Families with children from three years want a toy kitten that seems alive on the living-room floor. On command from a handset it should walk, dance, turn its head, wag its tail, light its eyes and speak. It should also answer a touch on its head. The 38 kHz infrared handset exists already and is sold in the same box. Walking straight ahead is enough; nobody expects it to steer or back up.

Children will hold its legs while it walks, twist its head, pull its tail and ears, and drop it. It must survive that without trapping a finger. It is used indoors on dry, hard floors.

This is a cheap product and cost matters at every step. The maker is a toy moulder with hand assembly. Its moulds should need few moving side cores, and its assemblers are lightly trained.

| Need | Target or limit |
|---|---|
| Volume | 100,000 a year |
| Length × width × height, in any position | at most 210 × 155 × 245 mm |
| Mass with cells | at most 600 g |
| Walking speed, fresh cells, hard floor | at least 60 mm/s |
| Supply | 6 V from AA cells (IEC LR6, at most 14.5 × 50.5 mm) |
| Running time on one set of alkaline cells | 4 h |
| Pull on any part a child can grip (EN 71-1) | 90 N |
| Twist on head, tail or leg (EN 71-1) | 0.34 N m |
| Drop (EN 71-1) | 850 mm |
| Gaps that close as it moves | under 5 mm or over 12 mm at the narrowest |
| Battery access (IEC 62115) | only with a tool; screw stays with the door |

## Design

**What the toy has to withstand**

Three loads set the structure: 90 N on anything that can be gripped, 0.34 N m of twist, and a leg held while the motor runs. I plan for 520 g with cells, so the weight is 5.1 N. If the tyres grip with a friction of 0.6, the drive never needs to push with more than 3.1 N.

**Walking without balance**

1. **Rigid legs on one-way rollers.** Lifting the paws would need a second motion per leg. With the weight near the middle, lifting any paw also puts it on the edge of the remaining support triangle. Instead, each leg only swings, on a 16 mm roller that turns forward and locks backward. A leg swinging back pushes; a leg swinging forward rolls.

2. **One motor.** Four leg motors would buy steering, which nobody asks for. One cross shaft carries two eccentrics. Each rocks a front leg, and a side link makes the hind leg swing against it. The right eccentric lags by 90°, so the paws push in turn. The left one also turns the head, and the right one wags the tail.

3. **Swing.** A 2.6 mm throw on a 14.5 mm lever gives asin(2.6/14.5) = 10.3° each way. The floor is 72 mm under the leg's axis. The fastest paw moves the cat 12.9 × 2π × 0.90 = 73 mm a turn. Each of four pick-ups can lose one ratchet tooth, π × 16/12 = 4.2 mm, which leaves 56 mm.

4. **Stance.** The rollers hang plumb under their axes in mid-swing, so front and hind paws rise alike. The paws of one side come no closer than about 14 mm.

**From 9,100 rpm to a walking pace**

5. **Motor and train.** Four 32:10 spur stages reduce 3.2⁴ = 105 times, so 9,100 rpm becomes 87 rpm. A single worm is smaller, but at 40% efficiency it would pass on 1.2 mN m × 105 × 0.4 = 0.05 N m, with nothing to spare. The last stage has module 0.7 and the others 0.5. At clutch slip its teeth carry 0.18 N m/11.2 mm = 16 N; at module 0.5 this would be 22 N on thinner teeth.

| Axis | Needs | Has |
|---|---|---|
| Cross shaft | 3.1 N × 72/14.5 × 2.6 mm = 0.04 N m, plus about 0.01 for head and tail | 0.055 N m rated |
| Motor | 0.055/(105 × 0.66) = 0.8 mN m | about 1.2 mN m at 9,100 rpm (1 A stall, 12,500 rpm free) |
| Shoulder, hip | 3.1 N × 72 mm = 0.22 N m | 0.055/2.6 × 14.5 = 0.31 N m |
| Neck, ±14° | about 0.02 N m, estimated | a twist puts 0.34 N m/13 mm = 26 N on the rocker's jaws; stops at 19° back them up |
| Tail, ±21° | under 0.01 N m, estimated | a twist puts 0.34 N m/10 mm = 34 N on the rocker's prongs; stops at 24° back them up |

6. **Clutch.** The stalled motor could put 0.3 N m on the cross shaft. The output gear therefore rides on 30° ramps under a 24 N spring. With friction of 0.2 to 0.35, ramps and spring together slip at 0.12 to 0.18 N m. A held paw then pushes with at most 0.18/2.6 × 14.5/72 = 14 N in mid-swing. The force rises toward the ends of the swing.

**A body split down the middle**

7. **Two trunk halves.** A split at leg height would cut all four leg bearings in two. A split down the middle leaves each bearing whole in its side wall, and all trunk screws enter from the right. Neck and tail turn in half bearings. Overlapping lips align the seams.

8. **Leg bearings.** A 12 mm acetal journal turns in the ABS wall. An 8.4 mm square and one long screw join it to the leg. A pried leg bears on a 27 mm ring on the flank.

9. **Tail.** In mid-swing the hook's underside stands 128 mm over the floor, and the back 114 mm. At the ends of the sweep the hook sinks about 2 mm and the back beneath it is about 1 mm lower, which leaves 126 − 113 = 13 mm. A hook 5 mm lower would leave only about 8 mm, and a finger fits in there. A pull of 90 N at the hook's tip acts 45 mm off the stem's axis. At the stem's 7.4 × 8.6 mm root this gives 4.05 N m/85 mm³, about 49 MPa with the direct pull. Past its collar the stem thins to 6.6 × 6 mm. There the rib at its tip pushes with 4.05 N m/6.8 mm = 596 N, 3.7 mm away: 596 × 3.7/38 mm³ = 58 MPa. Acetal yields near 65 MPa. The sharp step at the collar adds to this and needs a radius, which isn't drawn yet.

10. **Cells.** Four cells in a row are 59 mm wide, but only 45 mm is free between the side links. They lie two by two, low and to the rear, against the weight of the head. The 2.8 mm door hooks over a ledge by about 2.5 mm. A captive M2.5 screw in a brass insert closes it.

**Signals to and from the head**

11. A dark panel on the crown serves as infrared window and touch pad. The receiver looks ahead inside its dome. Five wires pass down the neck's 7.4 mm bore with a slack loop. A slit lets them in sideways with their plugs on. No two sockets on the main board are alike, so the leads are easy to tell apart. The 28 mm speaker sounds through the bell. A switch in the belly cuts the supply, and two 0.5 A resettable fuses guard motor and electronics.

**Making it**

- Shells, tail, collar, bell, button, irises, gearbox and battery box with its door: injection-moulded ABS, which is cheap and tough at this volume. The main shells have 2.2 mm walls. Ribs have 0.6° of draft; windows where the mould halves shut on each other lean 3° and need no side core. The bores of neck shaft, tail lever and clutch dog do; the full count has to be settled with the moulder.
- Gears, clutch dog, eccentrics, couplers, links, rockers, neck shaft, tail lever, hubs and pawls: moulded acetal, which slides well in silicone grease.
- Lenses and panel: moulded polycarbonate. Tyres: moulded TPE.
- Cross shaft: sawn from 3 mm square steel. Touch plate: stamped brass. Clutch spring: coiled.
- Bought: motor, speaker, switches, receiver, LEDs, connectors, contacts, cells, pins, clip, washer, insert, ribbon and screws. The circuit boards are etched and soldered.

**Putting it together**

1. Build the four legs round their rollers, axles and pawls.
2. Stack gear, spring, washer and clip on the clutch dog and push in the cross shaft. Fill the right gearbox half, screw on the cover, then press on the eccentrics.
3. Build battery box, boards, head and tail.
4. Fit link, couplers and legs to each trunk half; the hub screws go in from inside.
5. In the open right half, place tail rocker, tail, gearbox, battery box, switch, bell, speaker, head, neck rocker and main board. Plug in the leads.
6. Close the left half, steering its one hidden fork onto the eccentric by moving the front leg. Drive four screws, then add collar, cells and door.

For service, the door gives access to the cells; taking off the collar and four screws opens the trunk.

**Check against the brief**

| Target | Verdict |
|---|---|
| Volume | suits moulding; pieces, moulds and assembly still have to be costed |
| Size | met: about 190 × 140 × 220 mm, widest over the paws, highest with the head turned |
| Mass | met by estimate: 520 g |
| Speed | 56 mm × 1.44 turns/s = 81 mm/s; to be tested |
| Supply | met: four AA cells, 6 V |
| 4 h | about 2 Ah/0.4 A = 5 h; to be tested |
| 90 N pull | to be tested; tail stem about 58 MPa; sideways pulls not worked out yet |
| 0.34 N m twist | stops provided for head and tail; a leg puts 0.34 N m/14.5 mm = 23 N on its fork or link; to be tested |
| Drop | to be tested |
| Closing gaps | met: paws about 14 mm, tail's hook over the back about 13 mm |
| Battery access | met: it takes a screwdriver, and the screw's thread is caught in the door's sleeve |

Weak spots, of which only the last is settled:

- A 90 N sideways pull on a paw could load the hub screw with 90 × 66.5/13.5 = 440 N if the journal gave no help. The hold of its 7 mm of thread in ABS has to be worked out; this is also the first pull test to run.
- A 90 N sideways pull on the hook's tip turns the tail with 90 N × 45 mm = 4.05 N m, twelve times what its stops are drawn for. Stops and stem must be recalculated and strengthened to suit, and so must neck and legs for pulls on ear and paw.
- The touch plate lies about 8.5 mm under the panel's surface, so its sensitivity needs proving; if it falls short, a narrower plate must rise into the panel's dome.
- Reversing the motor only serves the dance, since the pawls always carry the cat ahead.

design.py (build123d, millimetres) builds the pieces and their assembly, and ends with product, the parts list, where each made piece names the folder of its shop programs. Its other words: bodies: what moves as one, the first standing still; joins: how the copies of a body hold; joints: a tree, each at 0 in the pose drawn; stops: copies that meet at the end of a range; loops: pins that close a linkage; couples: gears, screws, belts and cables; followers: pushed along until they touch; rolls: how it runs on the floor; springs: their two ends; cables: drawn only; order: each copy with the way it comes from, and how far; show: about six seconds of the product at work; along: threaded on before the wire is fixed; pushed: stays until it is moved on; yearly: how many are made in a year; spec: the ratings, loads, sizes and flows of such a product; turn: leaves its place by turning; drives: what moves each axis. Part 1 of 3:

FILE: design.py
"""Walking robot kitten. One motor turns a cross shaft; its two eccentrics rock four legs, turn the head and wag the tail.

The cat faces -y and its own left is +x. Pieces that are moulded across the cat are drawn in the side
frame: X runs to the tail, Y up and Z to the cat's left.
The infrared handset is a controller in a case of its own, and is left out.
"""
import functools
import math
from collections import namedtuple

from build123d import *


SUB = Mode.SUBTRACT
ABOVE, BELOW = (Align.CENTER, Align.CENTER, Align.MIN), (Align.CENTER, Align.CENTER, Align.MAX)
SIDE = Plane.YZ.location

# ---------------------------------------------------------------- moulding rules
WALL = 2.2  # trunk, head and legs
DRAFT = 0.6
SHUT_OFF = 3  # windows in belly and soles lean this much, since the mould's halves shut on each other along their edges
SINK = 0.5  # a skin's widest line lies this far past its parting, which gives the rim its draft
LIP, LIP_HIGH, LIP_PLAY = 1.0, 1.2, 0.1  # overlapping lip at the seams
RIB, STOUT_RIB = 1.2, 1.8  # the stout ones bear a child's pull of 90 N on head or tail
REACH = 75  # ribs and bosses run this far along the pull, or until they meet the shell
Screw = namedtuple("Screw", "d pilot clear well boss tube")
LARGE = Screw(d=2.6, pilot=2.05, clear=2.8, well=5.2, boss=5.2, tube=7.8)
SMALL = Screw(d=2.2, pilot=1.75, clear=2.4, well=4.6, boss=4.4, tube=6.8)
WELL_FLOOR = 2  # under each screw's head
WASHER_HEAD, WASHER_SCREW = 6.4, 4.5  # head diameter and length of the screws that keep the rockers on their posts
POST = 4.6  # what links and rockers run on
LEAD_IN = 0.5
GATE_FLAT = 0.5  # taken off a flange at its gate, so that the vestige stays clear of the seat
ROOT = 0.6  # radius at the roots of thick ribs and bosses; the corners of gearbox and battery box have half a wall inside, and one wall more outside
SLOTTED = 0.4  # of three pins, one has a round hole; the other two holes are this much longer toward it

# ---------------------------------------------------------------- skins
# A skin is an outline in its parting plane, crossed by arches. ends: the outline's two tips;
# each row: an arch's two feet (X, Y, X, Y) and its height; full: 0 for elliptic arches, 0.1 for boxy ones.
Skin = namedtuple("Skin", "ends rows full")
GRID = 56  # spans of the net that a skin is laid through
TRUNK = Skin(((-61, 82), (83, 77)), (
    (-58, 101, -55, 53, 18), (-48, 118, -41, 39, 27), (-30, 123, -23, 33, 32), (-9, 112, -4, 35, 33), (11, 107, 13, 38, 35),
    (33, 111, 33, 38, 37), (53, 114, 52, 40, 36), (70, 107, 69, 46, 33), (80, 93, 79, 57, 23)), 0.09)
HEAD_ROWS = (  # Y, half width, to the front, to the back
    (36, 20, 24, 15), (26, 32, 36, 31), (11, 43, 42, 40), (-5, 48, 46, 42), (-22, 46, 51, 37), (-37, 37, 50, 26), (-49, 20, 34, 10))
HEAD_ENDS = ((0, 40), (0, -53))
FACE = Skin(HEAD_ENDS, tuple((x, y, -x, y, front) for y, x, front, _ in HEAD_ROWS), 0.08)
SKULL = Skin(HEAD_ENDS, tuple((x, y, -x, y, back) for y, x, _, back in HEAD_ROWS), 0)
FEATURES = ((0, -9, 14, 14, 9), (0, -5, 7, 6, 2.5), (27, 5, 16, 17, -7), (-27, 5, 16, 17, -7))  # muzzle, nose, eye sockets: X, Y, half width, half height, rise
EAR = Skin(((56, 60.5), (21, -4)), (  # the left one, on the head's seam; its foot is buried in the head
    (60, 55.5, 50, 60, 4), (62, 44, 39.5, 54.5, 7), (61.5, 29, 28.5, 46.5, 11),
    (57.5, 12, 19.5, 37.5, 15), (50, -4, 13, 25, 16), (35, -10, 13, 9, 11)), 0)
EAR_RIM, EAR_FLOOR, EAR_CREST = 2.8, -2.5, (32.5, -0.62, 0.14)  # heights over the seam; the crest's at the head's origin, and its slopes in X and Y
EAR_BANKS = ((-32, 38, 94.5, 12), (85, 3, 66, 14), (-20, -20, 65.5, -9))  # arcs round the hollow (rim, crest, cheek): X, Y, radius, width inward
EAR_WALL, EAR_FOOT = 0.8, (40, 20)  # its share of the head's wall; the radius where its foot fades out, and over what length
HAUNCH, HAUNCH_LONG, HAUNCH_OFF, HAUNCH_WIDE = 1.8, 13, 14, 7  # the rump falls away beside the tail's root: depth, length, distance from the seam, width
TAIL = Skin(((68.5, 91.5), (42.5, 131.5)), (  # its hook stays over 12 above the back in its whole sweep, so it nips no finger
    (75, 92.5, 66, 101, 7.5), (84, 99.5, 73, 108, 8), (91.5, 110.5, 76, 115, 8), (89.5, 131.5, 74, 126, 7.5),
    (76.5, 145, 69.5, 132, 7.5), (61.5, 146, 61, 132, 7.5), (46.5, 141, 51.5, 128.5, 7)), 0)

# ---------------------------------------------------------------- legs, measured from their axes
# rows: an arch's feet, its height outward and inward; pad: the trunk's flank; seam: the leg's parting at its axis; track: its roller's middle
# stance: how far back it stands in mid-swing; the paws of one side stay over 12 apart, so they nip no finger
Leg = namedtuple("Leg", "axis ends rows pad seam toes track stance screws")
FRONT = Leg(axis=(-29, 72), ends=((-3, 23), (-21, -64.5)), rows=(
    (-15, 19, 15, 19, 13, 9), (-20, 2, 23, 4, 17, 13), (-14, -14, 27, -14, 15, 13), (-8, -27, 25, -32, 14, 12),
    (-10, -39, 20, -49, 14, 12), (-16, -44, 14, -63, 17, 15), (-21.5, -48.5, 1, -69.5, 19, 18), (-25, -57, -11, -68.5, 13, 12)),
    pad=34, seam=43, toes=(-9, -58), track=51, stance=-4.5, screws=((-6, -53), (7, -15)))
HIND = Leg(axis=(47, 72), ends=((3, 24), (-28.5, -62.5)), rows=(
    (-15, 19, 19, 17, 13, 9), (-24, 4, 25, 1, 17, 14), (-20, -15, 21, -17, 17, 14), (-12, -28, 20, -34, 14, 11),
    (-13, -40, 16, -49, 14, 10), (-21, -44, 7, -62, 17, 14), (-29, -47.5, -4, -68.5, 19, 16), (-33, -55, -17, -67.5, 13, 11.5)),
    pad=35, seam=44, toes=(-16, -57), track=52, stance=5, screws=((-8, -52.5), (1, -15)))
LEG_FULL, SPLAY, LEG_GAP = 0.05, 7, 0.8
TOE_CLEFT, TOE_DEPTH = 6.8, 2.3  # the two clefts lie this far from the seam
JOURNAL, KEY, KEY_LONG = 12, 8.4, 4.5  # leg coupler's journal and its square end
HUB_WELL, HUB_FLOOR, THRUST_RING = 6, 2.5, (23, 27)  # the screw's well ends short of the square; a leg that is pried bears on the flank's ring
ROLLER_DROP = 64  # each axle hangs plumb under its leg's axis in mid-swing, so all four rollers stay on the floor
ROLLER, TYRE_BORE, TYRE_WIDE, RATCHET_WIDE = 16, 9, 3.5, 3.4
ROLLER_WIDE = 2 * TYRE_WIDE + RATCHET_WIDE
RATCHET_TEETH, RATCHET_TIP, RATCHET_ROOT = 12, 6.2, 5.1
PAWL_AT, PAWL_TURN, PAWL_PIN, PAWL_WIDE = (10.5, 5), 25, 2.4, 2.4  # from the roller's axle, turned up out of the heel
PAWL_EYE, PAWL_LIFT, PAWL_STOP = 4.8, 12, 2.4  # a tooth lifts the pawl 6 degrees; a peg keeps it from falling over
PIN, AXLE_LONG = 2, 16  # ISO 2338 pins

# ---------------------------------------------------------------- trunk fittings
TRUNK_SCREWS = ((52.5, 104.5), (-50, 91), (75.8, 65), (-49.5, 54))
TIE_WIDE, TIE_TURNS = 4.2, (-14, 210)  # the two lower bosses stand close to the wall, and are joined to it in these directions
NECK_AT, NECK_LEAN = (-34, 105), 18  # the collar's centre; heights along the neck count from there
COLLAR, COLLAR_ROUND, COLLAR_PEG = 29.5, 4, 3.6
NECK_SHOULDER, DECK, NECK_SPIGOT, NECK_FLANGE = -4.1, -0.4, 25.3, 31.2
NECK_SHAFT, NECK_BORE, NECK_TOP, NECK_FOOT, NECK_RIB = 12, 7.4, 15, -11, -8
NECK_SLIT, NECK_SLIT_AT = 1.3, -2.2  # the head's lead goes in sideways, with its plugs on
PADDLE, PADDLE_WIDE, PADDLE_THICK, GRIP_RIB, NECK_RIB_TOP = (4, 14), 24, 2.4, 2.4, -33.5  # the neck shaft's grip in the head
TAIL_AT, TAIL_LEAN, TAIL_WALL, TAIL_ROOT, TAIL_BOSS = (76, 101), 51, 2, 0.3, 15
TAIL_SCREWS = ((58.5, 138.5), (84, 114))
TAIL_JOURNAL, TAIL_CORE, TAIL_RIB = 11, 3.2, -11  # journal and stem bear 90 N at the hook's tip
TAIL_KEY, TAIL_COLLAR, TAIL_TIP = (7.4, 8.6), 10.2, (6.6, 6)  # the stem in the root wall, behind it, and in the rib
ROOT_WALL, COLLAR_TOP, TAIL_STEM = 2.8, 4.6, 9.6  # where each of the three ends
BELL_AT, BELL, BELL_WALL, BELL_FLANGE = (-57, 76.5), 14.3, 1.6, 16
BELL_SLOTS = ((0, 10, 12), (0, 4.5, 18), (-9, -4.5, 5), (9, -4.5, 5))  # X, Y, length
SLOT = 1.8
SPEAKER_AT, SPEAKER_GRIP = (-53.2, 72.5), 1.1
SPEAKER_D = 28  # outside diameter
SPEAKER_H = 5  # depth over all
SPEAKER_RIM = 2  # width of the gasket on the rim
SPEAKER_RIM_H = 0.6  # gasket thickness
SPEAKER_TRAY = 2.6  # basket depth, rim to floor
SPEAKER_FLOOR = 22  # diameter of the basket's floor
SPEAKER_CUP = 13.5  # magnet cup diameter
SPEAKER_VENT = 2.2  # vents in the floor
BUTTON_AT, BUTTON_LEAN, BUTTON = (35, 111.4), 12, 9
BOARD, BOARD_DROP, BOARD_WIDE, BOARD_ENDS, BOARD_RIBS, BOARD_NOTCH = 1.6, 15.2, 50, (-23, 10), (-18, 5), 1.5
TACT_HIGH, TACT_TRAVEL = 7, 0.25
SWITCH_AT, SWITCH, SWITCH_TRAVEL = (-10.5, 44.3), (12.7, 6.9, 8), 4  # master switch in the belly

# ---------------------------------------------------------------- battery box for four IEC LR6 (AA) cells
BOX_AT, BOX_LEAN, BOX_WALL, DOOR = (29.5, 39.6), 6, 1.4, 1.6
CELL, CELL_LONG, CELL_PITCH = 14.3, 50.3, 14.7
CONTACT, CONTACT_WIDE, BRIDGE_LONG, BARB, CONTACT_RIB = 0.4, 12, 28, 0.12, 1.4
# A deep cell, pushed back on its spring, passes the free spring above it; the plus stands well out of the ribs.
CELL_SPRING, CELL_SPRING_FREE, CELL_SPRING_ENDS, CELL_WIRE, PLUS, PLUS_HIGH = 3.6, 5.6, (8, 3.6), 0.6, 5, 3.2
TAG, TAG_HOLE, TAG_HOLE_AT = (3.5, 7), 1.6, 11
RIBBON, RIBBON_THICK, RIBBON_END = 10, 0.15, 22  # runs under the deep cells, and lifts all four
BAY = (2 * CELL_PITCH, CELL_LONG + CELL_SPRING + PLUS_HIGH + 2 * CONTACT, 2 * CELL_PITCH)
BAY_TOP = DOOR + BAY[2]
LAYERS = (DOOR + CELL_PITCH / 2, BAY_TOP - CELL_PITCH / 2)
BOX_FLANGE, BOX_RIBS, BOX_NOTCH = (38.4, 6), (-20, 0, 20), 1.2  # flange's width and height over the door; the trunk's ribs that grip it in its notches
DOOR_SCREW, DOOR_GRIP, DOOR_TAB = BAY[1] / 2 + 6, 2, 9.4  # a fingernail lifts the door behind its screw's tab
DOOR_THICK, DOOR_FRONT, DOOR_SWING = 2.8, -BAY[1] / 2 - BOX_WALL - 0.5, 8  # the door bears all four cells in a fall on the paws
HOOK_WIDE, HOOK_LONG, HOOK_THICK, LEDGE = 16, 3.5, 2, 2  # the door's front hooks over a ledge of the belly, and stays on it as the door bows
CAPTIVE, CAPTIVE_LONG, CAPTIVE_THREAD, CAPTIVE_WAIST, CAPTIVE_HEAD = 2.5, 8, 2.7, 1.8, (5, 2.1)  # the door's screw, which IEC 62115 wants captive
DOOR_CUP, INSERT = BOX_FLANGE[1] - CAPTIVE_THREAD, (3.5, 4)  # undone, the screw's thread lies in the door's sleeve
BOX_TOP, BOX_ROUND = BAY_TOP + BOX_WALL, BOX_WALL / 2
CLIP_AT, CLIP_ROWS, CLIP_PITCH = -8, (-12, 4), 2.2  # fins on the box that pinch the switch's two wires, clear of the links

# ---------------------------------------------------------------- head, in its own frame: X left, Y up the seam, Z forward
HEAD_AT, HEAD_LEAN, HEAD_OPEN, CHIN_FLOOR = (-38, 155), 6, 1.3, -46.9
HEAD_SCREWS = ((28, 28), (-28, 28), (28, -27.5), (-28, -27.5))
SADDLE, SADDLE_WIDE = 0.24, 14  # the share by which the skull is shallower at the upper screws
EYE_AT, EYE, EYE_WALL, EYE_FLANGE, EYE_SEAT = (20, 0, 30.5), 12.3, 1.2, 13.5, 26
PUPIL, PUPIL_OFF, PUPIL_TURN = 9, 4.5, 35
IRIS_PEG, IRIS_PEG_AT = 1.6, -11.6  # clocks the iris in a hole of the eye board
NOSE, NOSE_RISE = ((-8, -6), (8, -6), (0, -14.5)), 0.6
MOUTH_AT, MOUTH_HOLE = -16, 2
PANEL_AT, PANEL_LEAN, PANEL, PANEL_CROWN, PANEL_SEAT, PANEL_FLANGE = (35.4, 10.7), 9, (12.5, 20.4), 45, -2.6, 1.5
EYE_BOARD = EYE_SEAT - 2 * EYE_WALL  # front face of the head board
EYE_BOARD_SIZE, EYE_BOARD_TONGUE, EYE_BOARD_SCREWS = (62, 28), (26, 27.5), ((0, 8), (0, -9))
RECEIVER_AT, RECEIVER_LENS = (0, 24), 8  # the infrared receiver's pins; its lens stands in the panel's dome and looks ahead over the board
TOUCH_PLATE, TOUCH_CORNER, TOUCH_AT = (25, 13, 0.3), 3, 4.5  # behind the receiver

# ---------------------------------------------------------------- drive
# Gears, clutch, journals, posts and eccentrics run in silicone grease.
THROW, LEG_LEVER, ECCENTRIC, SQUARE = 2.6, 14.5, 12, 3  # 2.6 on 14.5 swings each leg 10 degrees each way
CRANK, LAG = 25, {1: 0, -1: 90}
LEVER_TURN = math.degrees(math.asin(2 * LEG_LEVER / (HIND.axis[0] - FRONT.axis[0])))  # levers stand square to the side link
PLATE, PLAY, YOKE_LONG, YOKE_WIDE = 2.5, 0.2, 2 * THROW + 0.6, ECCENTRIC + 6.2
CASE, CASE_WALL, CASE_SEAM, CASE_FLOOR, CASE_DRAFT = 18, 1.5, 9, -3.2, 0.7
CASE_ROUND = CASE_WALL / 2
INNER_LAYER = CASE + 0.3  # neck rocker and tail rocker
FORK_LAYER = INNER_LAYER + PLATE + 0.3
FORK_TOP = FORK_LAYER + 3.5
LINK_LAYER = FORK_TOP + 0.1  # the side links lie between the couplers and ribs of the trunk
LINK_TOP = LINK_LAYER + 3
ECCENTRIC_NOSE, ECCENTRIC_BORE, CLOCK_AT, CLOCK_HOLE = 1.5, 6.5, 4.8, 4.2  # the nose finds yoke and fork; a tab in the cored hole clocks it
ECCENTRIC_TOP = FORK_TOP + ECCENTRIC_NOSE
PINION, WHEEL, SHIFT, FINE, COARSE = 10, 32, 0.4, 0.5, 0.7  # teeth, the pinions' profile shift, modules
MESH = 21.6  # centre distance in modules, with shift and backlash
TRAIN_TURNS = (105, 15, 20, 30)  # from the cross shaft to each next axis
WHEEL_TOPS, WHEEL_WIDE, PINION_WIDE = (6.6, 9.8, 12.9, 16), 2.5, 3.5  # output gear, then the three compound gears
OUTPUT_WIDE, LAST_PINION_WIDE = 4, 5
GEAR_PIN_LONG, GEAR_PIN_FOOT = 18, -0.9  # the pins are shut in between blind holes
CLUTCH_POCKETS, CLUTCH_HIGH, CLUTCH_FLANK, CLUTCH_RING, CLUTCH_FLANGE = 6, 0.8, 30, (3.8, 6), 2.2
HUB, HUB_COLLAR, CLUTCH_TUBE = 8, 11, 15  # the clutch dog's sleeve; its play comes off this
CLIP, CLIP_GROOVE, CLIP_THICK, SHIM, SHIM_THICK = 12, 6, 0.7, 14, 0.5  # DIN 6799 and DIN 988: they seat the clutch spring
CLIP_FACE = CASE_WALL + 0.4 - CASE
SPRING_SEAT = CLIP_FACE + CLIP_THICK + SHIM_THICK
CLUTCH_COIL = (11, 1, WHEEL_TOPS[0] - OUTPUT_WIDE - SPRING_SEAT)  # outside, wire, fitted length
MOTOR, MOTOR_FLATS, MOTOR_LONG, MOTOR_RIBS, CRUSH_RIB = 20.1, 15.1, 25, (30, 150, 210, 330), 0.4
CASE_SCREWS, CASE_EARS = ((-7.5, 63), (-36, 47.5), (-39.7, 78), (15.2, 78.7)), ((-27, 40.5), (-43, 63), (-9, 95.5))
NECK_PIVOT, NECK_JAWS, NECK_LEVER, NECK_BALL, JAW = (19, 42), -16.5, 13, 5.4, (2.8, 4.8)  # the pivot's distance and heading from the cross shaft
ROCKER_PIVOT, TAIL_PRONGS = -74.5, -17.5  # along the tail's axis
ROCKER_HUB, TAIL_LEVER = 11, 10
LEVER_PIN, PRONG, ARM, ARM_END = 4, 4, 2.6, 8
NECK_STOP, TAIL_STOP = 19, 24  # just past their swing the arms meet webs of the trunk, which bear a child's twist of 0.34 N m
FINGER = (LEVER_PIN + 2 * PRONG + 1.2, PRONG + 1)  # the plate that the prongs stand on


def polar(r, angle):
    return Vector(r * math.cos(math.radians(angle)), r * math.sin(math.radians(angle)))


def heading(v):
    return math.degrees(math.atan2(v.Y, v.X))


def slope(angle):
    return math.tan(math.radians(angle))


def flat(at, turn=0, z=0):
    """A place in the side frame."""
    return Pos(Vector(at) + Vector(0, 0, z)) * Rot(0, 0, turn)


def upright(at, lean):
    """A frame on the cat's middle plane whose Z leans forward."""
    return Pos(0, *at) * Rot(lean, 0, 0)


SHAFT_AT = Vector(FRONT.axis) + polar(LEG_LEVER, LEVER_TURN - 90)
LINK_LONG = (HIND.axis[0] - FRONT.axis[0]) * math.cos(math.radians(LEVER_TURN))
MODULES = (COARSE, FINE, FINE, FINE)
TRAIN = [SHAFT_AT]  # cross shaft, three gear pins, motor
for module, turn in zip(MODULES, TRAIN_TURNS):
    TRAIN.append(TRAIN[-1] + polar(MESH * module, turn))
MOTOR_TURN = TRAIN_TURNS[-1] + 90
NECK_SIDE, TAIL_SIDE, BUTTON_SIDE, BOX_SIDE = flat(NECK_AT, NECK_LEAN), flat(TAIL_AT, -TAIL_LEAN), flat(BUTTON_AT, BUTTON_LEAN), flat(BOX_AT, BOX_LEAN)
HOOK_SIDE = BOX_SIDE * Pos(DOOR_FRONT, DOOR - HOOK_THICK)  # under the root of the door's hook
ROCKER_AT = (TAIL_SIDE * Pos(0, ROCKER_PIVOT)).position
NECK_ROCKER_AT = SHAFT_AT + polar(*NECK_PIVOT)
JAWS = Pos(-NECK_ROCKER_AT) * NECK_SIDE * Pos(0, NECK_JAWS)  # from the neck rocker's pivot
NECK_FRAME, TAIL_FRAME, BOX_FRAME = upright(NECK_AT, NECK_LEAN), upright(TAIL_AT, -TAIL_LEAN), upright(BOX_AT, BOX_LEAN)
HEAD_FRAME = upright(HEAD_AT, 90 + HEAD_LEAN)
BOARD_FRAME = upright(BUTTON_AT, BUTTON_LEAN) * Pos(0, 0, -BOARD_DROP)
NECK_IN_HEAD = HEAD_FRAME.inverse() * NECK_FRAME
PANEL_IN_HEAD = Pos(0, *PANEL_AT) * Rot(PANEL_LEAN - 90, 0, 0)


def lobe(crank, side):
    return SHAFT_AT + polar(THROW, crank - LAG[side])


def link_post(leg, swing=0):
    """Over the shoulder and under the hip, so that the two legs swing against each other."""
    return Vector(leg.axis) + polar(LEG_LEVER, (90 if leg is FRONT else -90) - LEVER_TURN + swing)


def rocked(pivot, by):
    """How far the eccentric turns a yoke or fork from its middle position."""
    return (heading(by - Vector(pivot)) - heading(SHAFT_AT - Vector(pivot)) + 180) % 360 - 180


def linkage(crank):
    """Where each member stands from its middle position, in degrees, at one angle of the cross shaft."""
    stand = {}
    for name, side in (("left", 1), ("right", -1)):
        shoulder = rocked(FRONT.axis, lobe(crank, side))
        span = link_post(FRONT, shoulder) - Vector(HIND.axis)
        hip = heading(span) + math.degrees(math.acos((span.length**2 + LEG_LEVER**2 - LINK_LONG**2) / (2 * span.length * LEG_LEVER))) + LEVER_TURN - 270
        link = heading(link_post(HIND, hip) - link_post(FRONT, shoulder)) + LEVER_TURN - hip
        stand.update({f"{name} shoulder": shoulder, f"{name} hip": hip, f"{name} link": link})
    stand["neck rocker"], stand["tail rocker"] = rocked(NECK_ROCKER_AT, lobe(crank, 1)), rocked(ROCKER_AT, lobe(crank, -1))
    across = polar(1, NECK_LEAN + stand["neck rocker"])
    ball = JAWS.position.dot(polar(1, NECK_LEAN) - across) / across.dot(polar(1, NECK_LEAN))
    stand["neck"] = math.degrees(math.asin(ball / NECK_LEVER))
    stand["tail"] = math.degrees(math.asin((TAIL_PRONGS - ROCKER_PIVOT) * slope(stand["tail rocker"]) / TAIL_LEVER))
    return stand


POSE = linkage(CRANK)
SWING = {name: [pick(linkage(a)[name] for a in range(0, 360, 3)) - now for pick in (min, max)] for name, now in POSE.items()}


# ================================================================ skins
def ease(v):
    v = min(max(v, 0), 1)
    return v * v * (3 - 2 * v)


def closed_curve(values):
    """A closed cubic spline through the values, as a function of the turns round it."""
    n, c = len(values), list(values)
    for _ in range(30):
        c = [(6 * values[i] - c[i - 1] - c[(i + 1) % n]) / 4 for i in range(n)]

    def at(turn):
        i, f = math.floor(turn * n), turn * n % 1
        weights = (1 - f) ** 3, 3 * f**3 - 6 * f * f + 4, -3 * f**3 + 3 * f * f + 3 * f + 1, f**3
        return sum(w * c[(i + k - 1) % n] for k, w in enumerate(weights)) / 6
    return at


@functools.cache
def surface(skin):
    """The skin over the unit disc, whose edge is the outline: point(p, q, inset) lies that far under it."""
    feet = [complex(*skin.ends[0]), *(complex(*r[:2]) for r in skin.rows), complex(*skin.ends[1]), *(complex(*r[2:4]) for r in skin.rows[::-1])]
    outline, height = closed_curve(feet), closed_curve([0, *(r[4] for r in skin.rows), 0, *(-r[4] for r in skin.rows[::-1])])

    def at(p, q):
        out = math.hypot(p, q)
        k = math.sin(out * math.pi / 2) / (out or 1)
        turn, over = math.acos(min(max(p * k, -1), 1)) / math.tau, math.atan2(math.cos(out * math.pi / 2), q * k)
        a, b, swell = outline(turn), outline(-turn), 1 + skin.full * math.sin(2 * over) ** 2
        spot = (a + b) / 2 + (a - b) / 2 * swell * math.cos(over)
        return Vector(spot.real, spot.imag, height(turn) * swell * math.sin(over) - SINK)

    def normal(p, q, step=0.002):
        return (at(p + step, q) - at(p - step, q)).cross(at(p, q + step) - at(p, q - step)).normalized()

    outward = math.copysign(1, normal(0, 0).Z)

    def point(p, q, inset):
        spot = at(p, q) - normal(p, q) * (inset * outward) if inset else at(p, q)
        return Vector(spot.X, spot.Y, -SINK) if math.hypot(p, q) > 0.9999 else spot
    return point


def plain(spot, inset):
    return spot


@functools.cache
def dome(skin, inset=0, relief=plain, skirt=0):
    """The solid under a skin, or under the surface that lies inset inside it. relief sculpts each point; where it dips under the outline, a skirt carries it."""
    point, steps = surface(skin), [2 * k / GRID - 1 for k in range(GRID + 1)]
    grid = [[relief(point(u * math.sqrt(1 - v * v / 2), v * math.sqrt(1 - u * u / 2), inset), inset) for v in steps] for u in steps]
    top = Face.make_surface_from_array_of_points(grid, tol=0.03, min_deg=3, max_deg=3)
    sides = [Face.extrude(edge, (0, 0, -skirt)) for edge in top.edges() if skirt]
    return Solid(Shell([top, *sides, Face(top.outer_wire()).moved(Pos(0, 0, -skirt))]))


def within(skin, inset, relief=plain):
    """The parting plane inside an inset of the outline."""
    spots = [surface(skin)(*tuple(polar(1, 4 * k))[:2], inset) for k in range(90)]
    return Face(Wire([Edge.make_spline([relief(Vector(s.X, s.Y, 0), inset) for s in spots], periodic=True)]))


def flanks(spot, inset):
    """Levels the trunk's side behind each leg, and leaves a ridge along the spine at the tail's root."""
    z, high = spot.Z, ease(spot.Z / 28)
    for leg in (FRONT, HIND):
        z += (leg.pad - inset - z) * high * ease((32 - math.hypot(spot.X - leg.axis[0], spot.Y - leg.axis[1])) / 16)
    away = math.hypot(spot.X - TAIL_AT[0] + 5, spot.Y - TAIL_AT[1] - 2) / HAUNCH_LONG
    sunk = HAUNCH * math.exp(-away**2 - ((spot.Z - HAUNCH_OFF) / HAUNCH_WIDE) ** 2) * ease(spot.Z / HAUNCH_WIDE - 0.5)
    return Vector(spot.X, spot.Y, z) - polar(sunk, 90 - TAIL_LEAN)


def features(spot, inset):
    """Raises the muzzle and nose, and sinks the eye sockets."""
    rise = sum(h * math.exp(-((spot.X - x) / wide) ** 2 - ((spot.Y - y) / high) ** 2) for x, y, wide, high, h in FEATURES)
    return Vector(spot.X, spot.Y, spot.Z + rise * ease(spot.Z / 30))


def backward(spot, inset):
    """Turns the skull to the rear, and sinks it behind each ear, where a screw goes in."""
    sunk = sum(SADDLE * math.exp(-((spot.X - x) ** 2 + (spot.Y - y) ** 2) / SADDLE_WIDE**2) for x, y in HEAD_SCREWS[:2])
    return Vector(spot.X, spot.Y, (spot.Z + SINK) * sunk - spot.Z)


def ear_front(spot, inset):
    """A crest along the ear's upper edge, a thin rim along its outer one, and a hollow between them that flows into the cheek."""
    wall, (base, along_x, along_y) = EAR_WALL * inset, EAR_CREST
    crest = math.hypot(EAR_RIM, base + along_x * spot.X + along_y * spot.Y)
    hollow = math.prod(ease((r - math.hypot(spot.X - x, spot.Y - y) + math.copysign(wall, wide)) / wide) for x, y, r, wide in EAR_BANKS)
    high = crest - (crest - EAR_FLOOR) * hollow - wall
    edge = 1.5 + crest / 7 + EAR_FOOT[1] * ease((EAR_FOOT[0] - math.hypot(spot.X, spot.Y)) / EAR_FOOT[1])
    return Vector(spot.X, spot.Y, (high + SINK) * math.tanh((spot.Z + SINK) / edge) - SINK)


def ear_back(spot, inset):
    """Turns the ear to the rear, and stands its edge up to take the lip."""
    high = spot.Z + SINK
    return Vector(spot.X, spot.Y, SINK - EAR_WALL * high - LIP_HIGH * math.tanh(high / LIP_HIGH))


@functools.cache
def leg_skin(leg, side):
    """Skin and relief of a leg's outer (1) or inner (-1) shell: the cleft between two toes, and the splay."""
    def relief(spot, inset):
        away = Vector(spot.X, spot.Y) - Vector(leg.toes)
        cleft = math.exp(-((spot.Z - TOE_CLEFT) / (3.3 if spot.Z < TOE_CLEFT else 5)) ** 2)
        spot -= away * (TOE_DEPTH * cleft * ease((-away.X - 1) / 9) * ease((19 - away.Y) / 6) / (away.length or 1))
        return Vector(spot.X, spot.Y, leg.seam + side * spot.Z - spot.Y * slope(SPLAY))
    return Skin(leg.ends, tuple((*r[:4], r[4 if side > 0 else 5]) for r in leg.rows), LEG_FULL), relief


def leg_parting(leg):
    return Pos(0, 0, leg.seam) * Rot(-SPLAY, 0, 0)


# ================================================================ moulded features
def cone(at, d, z0, z1, draft=DRAFT):
    """A round pin along Z, d across at z0, that widens toward z1 by the draft."""
    long, base = abs(z1 - z0), Plane(Vector(at) + Vector(0, 0, z0), x_dir=(0.6, 0.8, 0), z_dir=(0, 0, z1 - z0))
    return Solid.make_cone(d / 2, d / 2 + long * slope(draft), long, base) if draft else Solid.make_cylinder(d / 2, long, base)


def block(place, size, z0, z1, draft=DRAFT):
    """A rectangular bar along Z, of that size at z0, that widens toward z1 by the draft."""
    grow = 2 * abs(z1 - z0) * slope(draft)
    if not draft:
        return Solid.make_box(*size, abs(z1 - z0), Plane((-size[0] / 2, -size[1] / 2, min(z0, z1)))).moved(place)
    root, tip, more = (z1, z0, grow) if draft > 0 else (z0, z1, 0)
    foot = Face.make_rect(size[0] + more, size[1] + more, Plane((0, 0, root), x_dir=(1, 0, 0), z_dir=(0, 0, tip - root)))
    return Solid.extrude_taper(foot, (0, 0, tip - root), abs(draft)).moved(place)


def beyond(place, toward):
    """All that lies to one side of a parting plane."""
    return block(place, (400, 400), 0, toward * REACH, 0)


def rod(frame, d, y0, y1):
    """A cylinder along the frame's Y."""
    return Solid.make_cylinder(d / 2, y1 - y0, Plane((0, y0, 0), x_dir=(0, 0, -1), z_dir=(0, 1, 0))).moved(frame)


def posts(spots, d, z0, z1, draft=DRAFT, mode=Mode.ADD):
    add([cone(at, d, z0, z1, draft) for at in spots], mode=mode)


def holes(spots, d, z0, z1, draft=0):
    posts(spots, d, z0, z1, draft, SUB)


def locating_holes(spots, d, z0, z1, draft=0):
    """A round hole at the first spot, and slots that point at it: they take up the difference in shrinkage between two mouldings."""
    holes(spots[:1], d, z0, z1, draft)
    for at in spots[1:]:
        with BuildSketch(Plane.XY.offset(z0), mode=Mode.PRIVATE) as slot:
            SlotCenterToCenter(SLOTTED, d)
        outline = slot.sketch.moved(flat(at, heading(Vector(at) - Vector(spots[0]))))
        extrude(outline, z1 - z0, taper=-draft, mode=SUB)


def screw_bosses(spots, screw, tip, way=1, deep=18):
    """Bosses for thread-forming screws, from their tips to the shell."""
    posts(spots, screw.boss, tip, tip + way * REACH)
    holes(spots, screw.pilot - deep * slope(DRAFT), tip + way * deep, tip, DRAFT)
    holes(spots, screw.clear, tip, tip + way * 0.5, draft=-45)


def screw_wells(spots, screw, tip, way=1):
    """Sinks each screw's head down a tube that ends at tip."""
    holes(spots, screw.well, tip + way * WELL_FLOOR, tip + way * REACH, DRAFT)
    holes(spots, screw.clear, tip - way, tip + way * (WELL_FLOOR + 1))


def tongue(inside, way):
    """inside(inset): the parting plane within that inset of a shell's outline."""
    return Solid.extrude((inside(WALL - LIP - 0.1) - inside(WALL - 0.1)).face(), (0, 0, way * LIP_HIGH))


def groove(inside, way):
    band = (inside(WALL - LIP - 0.1 - LIP_PLAY) - inside(WALL + 0.4)).face().moved(Pos(0, 0, -way))
    return Solid.extrude(band, (0, 0, way * (LIP_HIGH + 1.15)))


def countersinks(spots, d, mouth, way):
    """Lead-ins for holes of diameter d that run from mouth along way."""
    holes(spots, d, mouth + way * LEAD_IN, mouth - way * 0.05, 45)


def inside_corners(part, turn=45):
    """The edges at which two faces meet in an inside corner, and turn by more than so many degrees."""
    sides = {}
    for face in part.faces():
        for edge in face.edges():
            sides.setdefault(edge, []).append((face.normal_at(edge @ 0.5), edge % 0.5))
    pairs = {edge: faces for edge, faces in sides.items() if len(faces) == 2}
    return ShapeList(edge for edge, ((a, along), (b, _)) in pairs.items() if a.get_angle(b) > turn and a.cross(b).dot(along) < 0)


def at_level(edges, z):
    return edges.filter_by(lambda edge: all(abs((edge @ t).Z - z) < 0.01 for t in (0, 0.3, 1)))


def round_tops(z):
    """Rounds the upper edges of the open part's ribs, which run from the seam to z."""
    fillet(edges().filter_by_position(Axis.Z, *sorted((0.4 * z, 0.6 * z))).group_by(Axis.Y)[-1], ROOT)


def stand_in_room(fittings):
    """Takes ribs or bosses out of the open room of a shell, and rounds their roots, but for those in the seam."""
    add(fittings, mode=SUB)
    fillet(edges(Select.NEW).filter_by(lambda edge: abs((edge @ 0.5).Z) > LIP_HIGH), ROOT)


def bar(a, b, wide):
    """A strip with round ends, in the open sketch."""
    a, b = Vector(a), Vector(b)
    with Locations(flat((a + b) / 2, heading(b - a))):
        SlotCenterToCenter((b - a).length, wide)


def tapered_arm(root, tip_at, tip):
    """A lever from a hub of diameter root at the origin to a round end, in the open sketch."""
    turn = heading(Vector(tip_at))
    spread = math.degrees(math.acos((root - tip) / 2 / Vector(tip_at).length))
    Circle(root / 2)
    Polygon(polar(root / 2, turn - spread), *(Vector(tip_at) + polar(tip / 2, turn + k * spread) for k in (-1, 1)), polar(root / 2, turn + spread), align=None)
    with Locations(tip_at):
        Circle(tip / 2)


# ================================================================ trunk
ALONG_X = Rot(0, 0, -90)  # turns a frame's Y toward the tail
NECK_CUT = block(NECK_SIDE * Rot(DRAFT, 0, 0) * Pos(-2, 20), (88, 40), -5, REACH, 0)


def facing_off(frame, height, wide=60):
    """Cuts a flat square to the frame's Y, with draft."""
    return block(frame * Pos(0, height) * Rot(DRAFT, 0, 0) * Pos(0, 2), (wide, 4), -40, 40, 0)


def trunk_openings():
    """What the two halves leave open between them, or hold: bell, neck, button, tail, battery box and master switch."""
    bell = flat(BELL_AT) * ALONG_X
    wide, long, high = SWITCH
    bay = BAY[0] / 2 + BOX_WALL + 0.5
    return [
        rod(bell, 2 * BELL + 0.3, -8, 1), rod(bell, 2 * BELL_FLANGE + 0.3, 0.55, 2.15), block(flat(BELL_AT) * Pos(-3, 0), (8, 2.6), -1, BELL + 0.8, 0),
        rod(NECK_SIDE, NECK_SHAFT + 0.2, NECK_RIB - 1, 2), rod(BUTTON_SIDE, BUTTON + 0.5, -3.5, 3), rod(TAIL_SIDE, TAIL_JOURNAL + 0.2, TAIL_RIB - 1, 2),
        block(BOX_SIDE * Pos(0.3, -1.5), (BAY[1] + 2 * BOX_WALL + 1.9, 14), bay, -3, SHUT_OFF),
        block(BOX_SIDE * Pos(DOOR_SCREW + DOOR_GRIP / 2, 1.7), (DOOR_TAB + DOOR_GRIP + 0.4, 9.4), DOOR_TAB / 2 + 0.3, -3, SHUT_OFF),
        block(HOOK_SIDE * Pos(0, (HOOK_THICK + 0.9) / 2), (2 * HOOK_LONG + 0.4, HOOK_THICK + 1.1), HOOK_WIDE / 2 + 0.3, -3),
        block(flat(SWITCH_AT) * Pos(0, -high / 2), (long + 0.06, high + 0.06), wide / 2 + 0.1, -3),
        block(flat(SWITCH_AT) * Pos(0, -high / 2), (3.6, 2 * high + 2), wide / 2 - 0.7, -3, SHUT_OFF)]


def hung_bearing(frame, foot, lever, stop):
    """An inner bearing, hung from the shell by two webs; they run on beside the lever's arm, and stop it at that angle."""
    clear = lever * math.sin(math.radians(stop)) + ARM_END / 2 + lever * slope(DRAFT)
    webs = [block(frame * Pos(x * (clear + STOUT_RIB / 2), (foot - ARM - 1) / 2), (STOUT_RIB, ARM - foot - 1), 0, REACH) for x in (1, -1)]
    return [block(frame * Pos(0, foot + 0.3 + STOUT_RIB / 2), (2 * clear + STOUT_RIB, STOUT_RIB), 0, REACH), *webs]


def flared_slot(place, size, mouth, floor):
    return block(place, size, 0, floor, 0) + block(place, size, mouth + LEAD_IN, mouth - 0.05, 45)


def trunk_half(right):
    axes, ears, on_board = [FRONT.axis, HIND.axis], CASE_EARS, [BUTTON_SIDE * Pos(x, BOARD / 2 - BOARD_DROP) for x in BOARD_RIBS]
    speaker, flange, outline = flat(SPEAKER_AT) * ALONG_X, BOX_SIDE * Pos(0, BOX_FLANGE[1] + BOX_WALL / 2), functools.partial(within, TRUNK)
    board_guide, box_guide = BOARD_WIDE / 2 - 4.5, BAY[0] / 2 + BOX_WALL + 0.6
    with BuildPart() as leg_bearings:
        posts(axes, JOURNAL + 4, FORK_TOP + 0.2, REACH)
        add([cone(leg.axis, JOURNAL + 7, leg.pad - WALL + 0.1, REACH) for leg in (FRONT, HIND)])  # their feet, sunk in the level flanks
        fillet(inside_corners(leg_bearings.part), WALL / 2)
        holes([SHAFT_AT], ECCENTRIC + 2 * THROW, ECCENTRIC_TOP + 0.4, FORK_TOP, DRAFT)  # room for the eccentric's nose
    with BuildPart() as switch_cradle:  # cored behind the switch
        add(block(flat(SWITCH_AT) * Pos(0, -6), (SWITCH[1] + 3.4, 14.8), -1, REACH))
        add(block(flat(SWITCH_AT) * Pos(0, -7), (SWITCH[1] - 2, 20), -1, REACH, -DRAFT), mode=SUB)
        round_tops(REACH)
    with BuildPart() as fittings:
        add(block(flange * Pos(0, (BOX_WALL + STOUT_RIB) / 2), (BAY[1] - 8, STOUT_RIB), box_guide, REACH))  # shelf that bears the cells in a fall on the back
        add(block(flange, (BAY[1], BOX_WALL + 0.15), 0, BOX_FLANGE[0] / 2 + 0.1, 0), mode=SUB)
        add([block(flange * Pos(x, -2.5), (STOUT_RIB, 8.4), box_guide, REACH) for x in BOX_RIBS])  # battery box guides
        add(flared_slot(flange, (BAY[1], BOX_WALL + 0.15), box_guide, BOX_FLANGE[0] / 2 - BOX_NOTCH + 0.1), mode=SUB)
        add([block(flat(link_post(leg), -LEVER_TURN), (9, RIB), LINK_TOP + 0.3, REACH) for leg in (FRONT, HIND)])  # keep the side link on its posts
        posts([SHAFT_AT], 5.6, ECCENTRIC_TOP + 0.5, REACH)  # keeps the eccentric on its shaft
        holes([SHAFT_AT], 2.8, REACH / 2, ECCENTRIC_TOP, DRAFT)
        add([*hung_bearing(NECK_SIDE, NECK_RIB, NECK_LEVER, NECK_STOP), *hung_bearing(TAIL_SIDE, TAIL_RIB, TAIL_LEVER, TAIL_STOP)])
        add(block(flat(SPEAKER_AT) * Pos(0.55, 0), (4.2, 18), 9.5, REACH))  # speaker cradle
        add([rod(speaker, SPEAKER_D + 0.2, -0.05, SPEAKER_GRIP + 0.05), rod(speaker, SPEAKER_D - 3.6, -3, 4)], mode=SUB)
        add([block(place, (RIB, 7), board_guide, REACH) for place in on_board])  # board guides
        add([flared_slot(place, (4, BOARD + 0.15), board_guide, BOARD_WIDE / 2 - BOARD_NOTCH + 0.1) for place in on_board], mode=SUB)
        if right:
            posts(TRUNK_SCREWS, LARGE.tube, 0, REACH)
            posts([ROCKER_AT], POST + 2.4, FORK_LAYER + PLATE, REACH)  # tail rocker's post
            screw_bosses([ROCKER_AT], SMALL._replace(boss=POST), FORK_LAYER - 1, deep=10)
            posts(ears, 5.4, 0, REACH)
            locating_holes(ears, 2.75, 18, 0, DRAFT)
        else:
            add([block(flat(at, turn) * Pos(LARGE.boss / 2, 0), (LARGE.boss, TIE_WIDE), 0, REACH) for at, turn in zip(TRUNK_SCREWS[2:], TIE_TURNS)])
            screw_bosses(TRUNK_SCREWS, LARGE, 0)
            posts(ears, 5.4, CASE_SEAM + 0.05, REACH)
            locating_holes(ears, 2.8, CASE_SEAM + 15, CASE_SEAM, DRAFT)
        mouth = 0 if right else CASE_SEAM + 0.05
        locating_holes(ears, 3.05, mouth + LEAD_IN, mouth - 0.05, 45)
    with BuildPart() as room:
        add(dome(TRUNK, WALL, flanks))
        add(NECK_CUT.moved(Pos(polar(NECK_SHOULDER - WALL, NECK_LEAN + 90))), mode=SUB)
        add(rod(NECK_SIDE, 2 * NECK_SPIGOT - 3.6, NECK_SHOULDER - 3, 0))
        add(facing_off(NECK_SIDE, DECK - 1.8), mode=SUB)
        stand_in_room(switch_cradle.part)
        add([leg_bearings.part, fittings.part], mode=SUB)
    with BuildPart() as neck:  # spigot and flange for the collar
        add(rod(NECK_SIDE, 2 * NECK_FLANGE, DECK - 3, 1))
        add(block(NECK_SIDE * Pos(0, DECK + 3.6), (2 * NECK_SPIGOT - 5, 10), 40, -40), mode=Mode.INTERSECT)
        add(rod(NECK_SIDE, 2 * NECK_SPIGOT, NECK_SHOULDER - 1, 1))
        add(facing_off(NECK_SIDE, DECK), mode=SUB)
    with BuildPart() as pads:  # thrust faces for the legs
        for leg in (FRONT, HIND):
            posts([leg.axis], THRUST_RING[1], leg.pad - 1, leg.pad + LEG_GAP - 0.2, 0)
            holes([leg.axis], THRUST_RING[0], leg.pad - 2, leg.pad + LEG_GAP)
            posts([leg.axis], JOURNAL + 4.6, leg.pad - 1, leg.pad + LEG_GAP - 0.2, 0)
    with BuildPart() as ledge:  # thickens the belly under the door's hook, and runs out behind the master switch
        with BuildSketch(Plane.XY.offset(-1)):
            with Locations(HOOK_SIDE):
                Polygon((0.5, 1), (-HOOK_LONG - 6.5, 1), (-HOOK_LONG - 0.6, -LEDGE - 0.1), (0.5, -LEDGE - 0.1), align=None)
        extrude(amount=HOOK_WIDE / 2 + WALL + 1.3, taper=DRAFT)
    with BuildPart() as half:
        add(dome(TRUNK, 0, flanks))
        add(NECK_CUT.moved(Pos(polar(NECK_SHOULDER, NECK_LEAN + 90))), mode=SUB)
        add([neck.part, pads.part, ledge.part, rod(TAIL_SIDE, TAIL_BOSS, -3.5, 1) - facing_off(TAIL_SIDE, -0.05)])
        add(beyond(Pos(), -1), mode=SUB)
        add(room.part, mode=SUB)
        lip = (groove(outline, 1) if right else tongue(outline, -1)) - NECK_CUT.moved(Pos(polar(NECK_SHOULDER - WALL - (0.2 if right else 0.4), NECK_LEAN + 90)))
        add(lip - block(flat(BELL_AT), (14, 2 * BELL_FLANGE + (3 if right else 3.4)), -5, 5, 0), mode=SUB if right else Mode.ADD)
        add(trunk_openings(), mode=SUB)
        holes(axes, JOURNAL + 0.2, FRONT.pad + 2, FORK_TOP, DRAFT)
        countersinks(axes, JOURNAL + 0.3, FORK_TOP + 0.2, 1)
        if right:
            screw_wells(TRUNK_SCREWS, LARGE, 0)
            mirror(about=Plane.XY, mode=Mode.REPLACE)
    return half.part


def make_left_trunk():
    return trunk_half(right=False)


def make_right_trunk():
    return trunk_half(right=True)

def collar_half(right):
    """Drawn in the side frame about the collar's centre, Y along the neck."""
    back, front = [(COLLAR, 0)], [(-COLLAR, 0)]
    with BuildPart() as channel:  # takes the trunk's flange
        with BuildSketch():
            lips, floor = NECK_SPIGOT + 1.9, NECK_FLANGE + 0.2
            Polygon((20, -5), (lips, -5), (lips, DECK - 2.05), (floor, DECK - 1.85), (floor, 1.5), (lips, 2.1), (lips, 5), (20, 5), align=None)
            fillet(vertices().group_by(Axis.X)[-1], 0.5)
        revolve(axis=Axis.Y)
        add(block(Pos(-0.4, 0), (2 * COLLAR - 7, 12), REACH / 2, -1), mode=Mode.INTERSECT)  # the ends stay whole for peg and screw
    with BuildPart() as half:
        with BuildSketch():
            with Locations(Pos(COLLAR, 0) * Rot(0, 0, 180)):
                Circle(COLLAR_ROUND)
        revolve(axis=Axis.Y, revolution_arc=-180)
        add(channel.part, mode=SUB)
        if right:
            screw_wells(back, SMALL, 0)
            add(block(Pos(COLLAR + 3, 0), (6, SMALL.well - 0.3), 6, REACH), mode=SUB)
            holes(front, COLLAR_PEG - 0.06, 0, 3.2)  # pressed on the other half's peg
            holes(front, 2, 9, 0, DRAFT)
            mirror(about=Plane.XY, mode=Mode.REPLACE)
        else:
            holes(back, SMALL.pilot - 0.1, 9, 0, DRAFT)
            posts(front, COLLAR_PEG, 0.5, -2.7, 0)
            posts(front, COLLAR_PEG, -2.7, -3, -30)
            holes(front, 1.3, 9, -3, DRAFT)
    return half.part


def make_left_collar():
    return collar_half(right=False)


def make_right_collar():
    return collar_half(right=True)


def ball_cap(radius, skirt):
    """A half ball on a slightly tapering skirt."""
    with BuildPart() as cap:
        with BuildSketch(Plane.XZ):
            with BuildLine():
                RadiusArc((0, radius), (radius, 0), radius)
                Polyline((radius, 0), (radius + skirt * slope(DRAFT), -skirt), (0, -skirt), (0, radius))
            make_face()
        revolve(axis=Axis.Z)
    return cap.part


def bell_slots():
    with BuildSketch() as slots:
        for x, y, long in BELL_SLOTS:
            with Locations((x, y)):
                SlotOverall(long, SLOT)
        SlotArc(Edge.make_three_point_arc((-4, -6), (0, -8.5), (4, -6)), SLOT - 0.4)
    return slots.sketch


def make_bell():
    """Speaker grille, Z forward."""
    with BuildPart() as bell:
        add(ball_cap(BELL, 2))
        with Locations(Rot(90, 0, 0) * Rot(0, 0, -90)):
            Torus(BELL - 0.5, 1.1)  # waist band
        with BuildSketch(Plane.XY.offset(-2)):
            Circle(BELL_FLANGE)
            with Locations((0, BELL_FLANGE + 10)):
                Rectangle(40, 2 * BELL_FLANGE, mode=SUB)  # cut back under the collar
            with Locations((0, GATE_FLAT - BELL_FLANGE)):
                Rectangle(40, 2, align=(Align.CENTER, Align.MAX), mode=SUB)
        extrude(amount=1.4)
        split(bisect_by=Plane.XY.offset(-2))
        add(ball_cap(BELL - BELL_WALL, 3), mode=SUB)
        extrude(bell_slots(), BELL + 1, mode=SUB)
    return bell.part


def make_button():
    """Stands on the board's top; its socket is pressed on the tactile switch."""
    top = BOARD_DROP - BOARD + 1.3
    with BuildPart() as button:
        posts([(0, 0)], BUTTON, top, top - 5.2)
        fillet(button.edges().group_by(Axis.Z)[-1], 0.8)
        posts([(0, 0)], BUTTON + 3, top - 4.2, top - 5.5, 0)
        posts([(0, 0)], 5.5, TACT_HIGH - 2, top - 5.5)
        holes([(0, 0)], 3.44, 0, TACT_HIGH)  # pressed on the 3.5 plunger
        holes([(0, 0)], 2.4, top - 2, 0, DRAFT)
    return button.part


# ================================================================ battery box
def make_battery_box():
    """Z up, Y to the tail; its rim and the door's inner face lie at DOOR."""
    wide, long, _ = BAY
    sides = [x * CELL_PITCH / 2 for x in (1, -1)]
    with BuildPart() as ribs:  # the contacts slide in behind them, and their barbs bite into the slots' sides
        add([block(Pos(x * wide / 2, end * long / 2), (3.8, 2 * CONTACT_RIB), DOOR, BAY_TOP + 1) for x in (1, -1) for end in (1, -1)])
        for end, start in ((-1, DOOR), (1, LAYERS[0] + CONTACT_WIDE / 2 + 0.05)):
            add(block(Pos(0, end * long / 2), (3.8, 2 * CONTACT_RIB), start, BAY_TOP + 1))
        slots = [(x, -1, CONTACT_WIDE, (sum(LAYERS) + BRIDGE_LONG) / 2) for x in sides] + [(x, 1, CONTACT_WIDE, LAYERS[1] + CONTACT_WIDE / 2) for x in sides]
        for x, end, width, top in (*slots, (0, 1, BRIDGE_LONG, LAYERS[0] + CONTACT_WIDE / 2)):
            add(block(Pos(x, end * (long / 2 + 1.55)), (width + 2 * BARB - 0.15, 4), top + 0.05, 0, 0.55), mode=SUB)
    with BuildPart() as bay:
        add(block(Pos(), (wide, long), BAY_TOP, 0))
        fillet(at_level(bay.edges(), BAY_TOP), BOX_ROUND)
        add(ribs.part, mode=SUB)
    with BuildPart() as box:
        add(block(Pos(), (wide + 2 * BOX_WALL, long + 2 * BOX_WALL), BOX_TOP, BOX_FLANGE[1]))
        fillet(at_level(box.edges(), BOX_TOP), BOX_ROUND + BOX_WALL)
        add([block(Pos(CLIP_AT + k * CLIP_PITCH, y), (RIB, 3), BOX_TOP - 0.1, BOX_TOP + 2.8, 0) for k in (-1, 0, 1) for y in CLIP_ROWS])
        add(block(Pos(), (wide + 2 * BOX_WALL + 0.6, long + 2 * BOX_WALL + 0.6), DOOR, BOX_FLANGE[1]))
        add(block(Pos(), (BOX_FLANGE[0], long - 10), BOX_FLANGE[1], BOX_FLANGE[1] + BOX_WALL, 0))
        add([block(Pos(x * BOX_FLANGE[0] / 2, y), (2 * BOX_NOTCH, STOUT_RIB + 0.25), 0, BAY_TOP, 0) for x in (1, -1) for y in BOX_RIBS], mode=SUB)
        posts([(0, DOOR_SCREW)], 2 * INSERT[0], BOX_FLANGE[1] + INSERT[1] + 2.4, BOX_FLANGE[1])  # the insert's boss, on its web
        add(block(Pos(0, DOOR_SCREW - 3.6), (3, 3.4), BOX_FLANGE[1] + INSERT[1] + 2.4, BOX_FLANGE[1]))
        add(bay.part, mode=SUB)
        holes([(0, DOOR_SCREW)], INSERT[0] - 0.1, BOX_FLANGE[1] + INSERT[1], 0, 0.55)
        holes([(0, DOOR_SCREW)], CAPTIVE + 0.2, BOX_FLANGE[1] + INSERT[1] + 1.2, 0)
        add([block(Pos(x, long / 2 - 0.45), (TAG[0] + 0.2, 1.1), BAY_TOP - 1, BAY_TOP + 3, 0) for x in sides], mode=SUB)  # for the tags
    return box.part


def make_battery_door():
    wide, long = BAY[0] + 2 * BOX_WALL, BAY[1] + BOX_WALL + 0.8
    with BuildPart() as door:
        with BuildSketch(Plane.XY.offset(DOOR)):
            with Locations((0, DOOR_FRONT)):
                RectangleRounded(wide + 0.4, long + 0.4, 1, align=(Align.CENTER, Align.MIN))
            bar((0, long / 2 - 4), (0, DOOR_SCREW), DOOR_TAB)
        extrude(amount=-DOOR_THICK)
        add(block(Pos(0, DOOR_FRONT), (HOOK_WIDE, 2 * HOOK_LONG), DOOR - HOOK_THICK, DOOR, 0))  # hooks over the belly's ledge
        fillet(at_level(inside_corners(door.part), DOOR - HOOK_THICK), 0.5)
        posts([(0, DOOR_SCREW)], LARGE.tube, DOOR, DOOR_CUP, 0)
        posts([(0, DOOR_SCREW)], 6, BOX_FLANGE[1], DOOR_CUP)  # sleeve that bears on the box
        holes([(0, DOOR_SCREW)], CAPTIVE_HEAD[0] + 0.4, CAPTIVE_HEAD[1], DOOR - DOOR_THICK, DRAFT)
        holes([(0, DOOR_SCREW)], CAPTIVE, 0, DOOR_CUP)  # M2.5: the screw's thread is run through it, and stays behind it
        holes([(0, DOOR_SCREW)], CAPTIVE + 0.7, DOOR_CUP, BOX_FLANGE[1], DRAFT)
    return door.part


# ================================================================ legs
def coupler_turn(leg):
    """Where the front coupler's fork or the hind coupler's lever points in mid-swing."""
    return (LEVER_TURN if leg is FRONT else -LEVER_TURN) - 90


def on_axle(leg):
    return [polar(ROLLER_DROP, -90 - leg.stance)]


def pawl_pivot(leg):
    return [(flat(on_axle(leg)[0], PAWL_TURN) * Pos(*PAWL_AT)).position]


def pawl_stop(leg):
    return [(flat(pawl_pivot(leg)[0], PAWL_TURN - PAWL_LIFT) * Pos(-3.8, (PAWL_EYE + PAWL_STOP) / 2)).position]


def roller_room(leg, side):
    """Opens the sole of the outer (1) or inner (-1) shell, and widens toward the seam."""
    half = side * (ROLLER_WIDE / 2 + 0.5)
    return cone(on_axle(leg)[0], ROLLER + 0.8, leg.track + half, leg.track - half, SHUT_OFF)


def leg_stations(leg):
    """Where the inner shell's tubes meet the outer shell's bosses: at the axis, the paw and the thigh."""
    return leg.pad + LEG_GAP + KEY_LONG + 1.7, leg.track - ROLLER_WIDE / 2 - 0.7, leg.seam - 1


def thigh_flat(leg, inset=0):
    return block(Pos(0, -4), (70, 68), 0, leg.pad + LEG_GAP + inset, 0)


@functools.cache
def outer_leg(leg):
    skin, relief = leg_skin(leg, 1)
    mid, (hub, paw, thigh) = leg.track, leg_stations(leg)
    with BuildPart() as fittings:
        screw_bosses([(0, 0)], LARGE, hub)
        screw_bosses(leg.screws[:1], SMALL, paw)
        screw_bosses(leg.screws[1:], SMALL, thigh)
        posts(on_axle(leg), 4.4, mid + ROLLER_WIDE / 2 + 0.15, REACH)
        holes(on_axle(leg), PIN + 0.1, mid, mid + AXLE_LONG / 2 + 0.1)
        posts(pawl_pivot(leg), 4, mid + PAWL_WIDE / 2 + 0.2, REACH)
        posts(pawl_pivot(leg), PAWL_PIN, mid - PAWL_WIDE / 2 - 1.7, mid + 2, 0)
        posts(pawl_stop(leg), PAWL_STOP, mid - PAWL_WIDE / 2, REACH)
    with BuildPart() as shell:
        add(dome(skin, 0, relief))
        add(beyond(leg_parting(leg), -1), mode=SUB)
        add(dome(skin, WALL, relief) - fittings.part, mode=SUB)
        add(tongue(functools.partial(within, skin, relief=relief), -1))
        add(roller_room(leg, 1) - fittings.part, mode=SUB)
        add(fittings.part - beyond(leg_parting(leg), 1))
    return shell.part


@functools.cache
def inner_leg(leg):
    skin, relief = leg_skin(leg, -1)
    mid, face, (hub, paw, thigh) = leg.track, leg.pad + LEG_GAP, leg_stations(leg)
    with BuildPart() as fittings:
        posts([(0, 0)], JOURNAL + 3.4, hub, 0)
        posts(leg.screws[:1], SMALL.tube, paw, 0)
        posts(leg.screws[1:], SMALL.tube, thigh, 0)
        posts(on_axle(leg), 4.4, mid - ROLLER_WIDE / 2 - 0.15, 0)
        posts(pawl_pivot(leg), 4.4, mid - PAWL_WIDE / 2 - 0.2, 0)
        holes(pawl_pivot(leg), PAWL_PIN + 0.1, mid - 7, mid, DRAFT)
    with BuildPart() as room:
        add(dome(skin, WALL, relief))
        add([thigh_flat(leg, WALL), fittings.part], mode=SUB)
    with BuildPart() as shell:
        add(dome(skin, 0, relief))
        add(beyond(leg_parting(leg), 1), mode=SUB)
        add(thigh_flat(leg), mode=SUB)
        add(room.part, mode=SUB)
        add(groove(functools.partial(within, skin, relief=relief), -1), mode=SUB)
        add(roller_room(leg, -1) - fittings.part, mode=SUB)
        holes(on_axle(leg), PIN + 0.1, mid, mid - AXLE_LONG / 2 - 0.1)
        add(block(Rot(0, 0, coupler_turn(leg) - leg.stance), (KEY + 0.1, KEY + 0.1), face + KEY_LONG, 0), mode=SUB)  # the coupler's socket
        holes([(0, 0)], LARGE.clear, face, hub + 1)
        screw_wells(leg.screws[:1], SMALL, paw, -1)
        screw_wells(leg.screws[1:], SMALL, thigh, -1)
    return shell.part


def mirrored(piece, plane=Plane.XY):
    with BuildPart() as twin:
        add(mirror(piece, plane, mode=Mode.PRIVATE))
    return twin.part


def make_left_front_outer():
    return outer_leg(FRONT)


def make_left_front_inner():
    return inner_leg(FRONT)


def make_left_hind_outer():
    return outer_leg(HIND)


def make_left_hind_inner():
    return inner_leg(HIND)


def make_right_front_outer():
    return mirrored(outer_leg(FRONT))


def make_right_front_inner():
    return mirrored(inner_leg(FRONT))


def make_right_hind_outer():
    return mirrored(outer_leg(HIND))


def make_right_hind_inner():
    return mirrored(inner_leg(HIND))


def make_roller_hub():
    """A ratchet between two tyre seats; it runs free anticlockwise, which is forward."""
    pitch, tooth = 360 / RATCHET_TEETH, ((RATCHET_ROOT, 0), (RATCHET_TIP, 0), (RATCHET_TIP, 4))
    with BuildPart() as hub:
        with BuildSketch():
            Polygon(*(polar(r, 90 + k * pitch + ahead) for k in range(RATCHET_TEETH) for r, ahead in tooth), align=None)
        extrude(amount=RATCHET_WIDE / 2, both=True)
        Cylinder(TYRE_BORE / 2 + 0.2, ROLLER_WIDE)  # stretches the tyres
        chamfer(hub.edges().filter_by(GeomType.CIRCLE).filter_by(lambda e: abs(e.center().Z) > RATCHET_WIDE), 0.4)
        Cylinder(PIN / 2 + 0.08, ROLLER_WIDE, mode=SUB)
    return hub.part


def make_tyre():
    with BuildPart() as tyre:
        Cylinder(ROLLER / 2, TYRE_WIDE - 0.1, align=ABOVE)
        fillet(tyre.edges().filter_by(GeomType.CIRCLE), 0.8)
        Cylinder(TYRE_BORE / 2, TYRE_WIDE, align=ABOVE, mode=SUB)
    return tyre.part


def make_pawl():
    """Drawn about its pivot; its own weight lays its nose behind the ratchet's top tooth."""
    x, y = -PAWL_AT[0] + 0.5, RATCHET_ROOT - PAWL_AT[1] + 0.12
    with BuildPart() as pawl:
        with BuildSketch():
            Circle(PAWL_EYE / 2)
            Polygon((x, y), (x + 0.5, y + 0.05), (x + 2.2, y + 0.85), (-3.5, y + 0.3), (-1.5, -1.5), (0, PAWL_EYE / 2), (x + 2, PAWL_EYE / 2), (x, y + 1.5), align=None)
            Circle(PAWL_PIN / 2 + 0.1, mode=SUB)
        extrude(amount=PAWL_WIDE / 2, both=True)
    return pawl.part


def eccentric_slot(place, long, face, way):
    """What an eccentric slides in, with a lead-in at the face where it enters along way."""
    with BuildPart() as slot:
        for z, long_way, taper in ((face - way, 10, 0), (face + way * LEAD_IN, -LEAD_IN - 0.05, -45)):
            with BuildSketch(Plane.XY.offset(z)):
                SlotCenterToCenter(long, ECCENTRIC + PLAY)
            extrude(amount=way * long_way, taper=taper)
    return slot.part.moved(place)
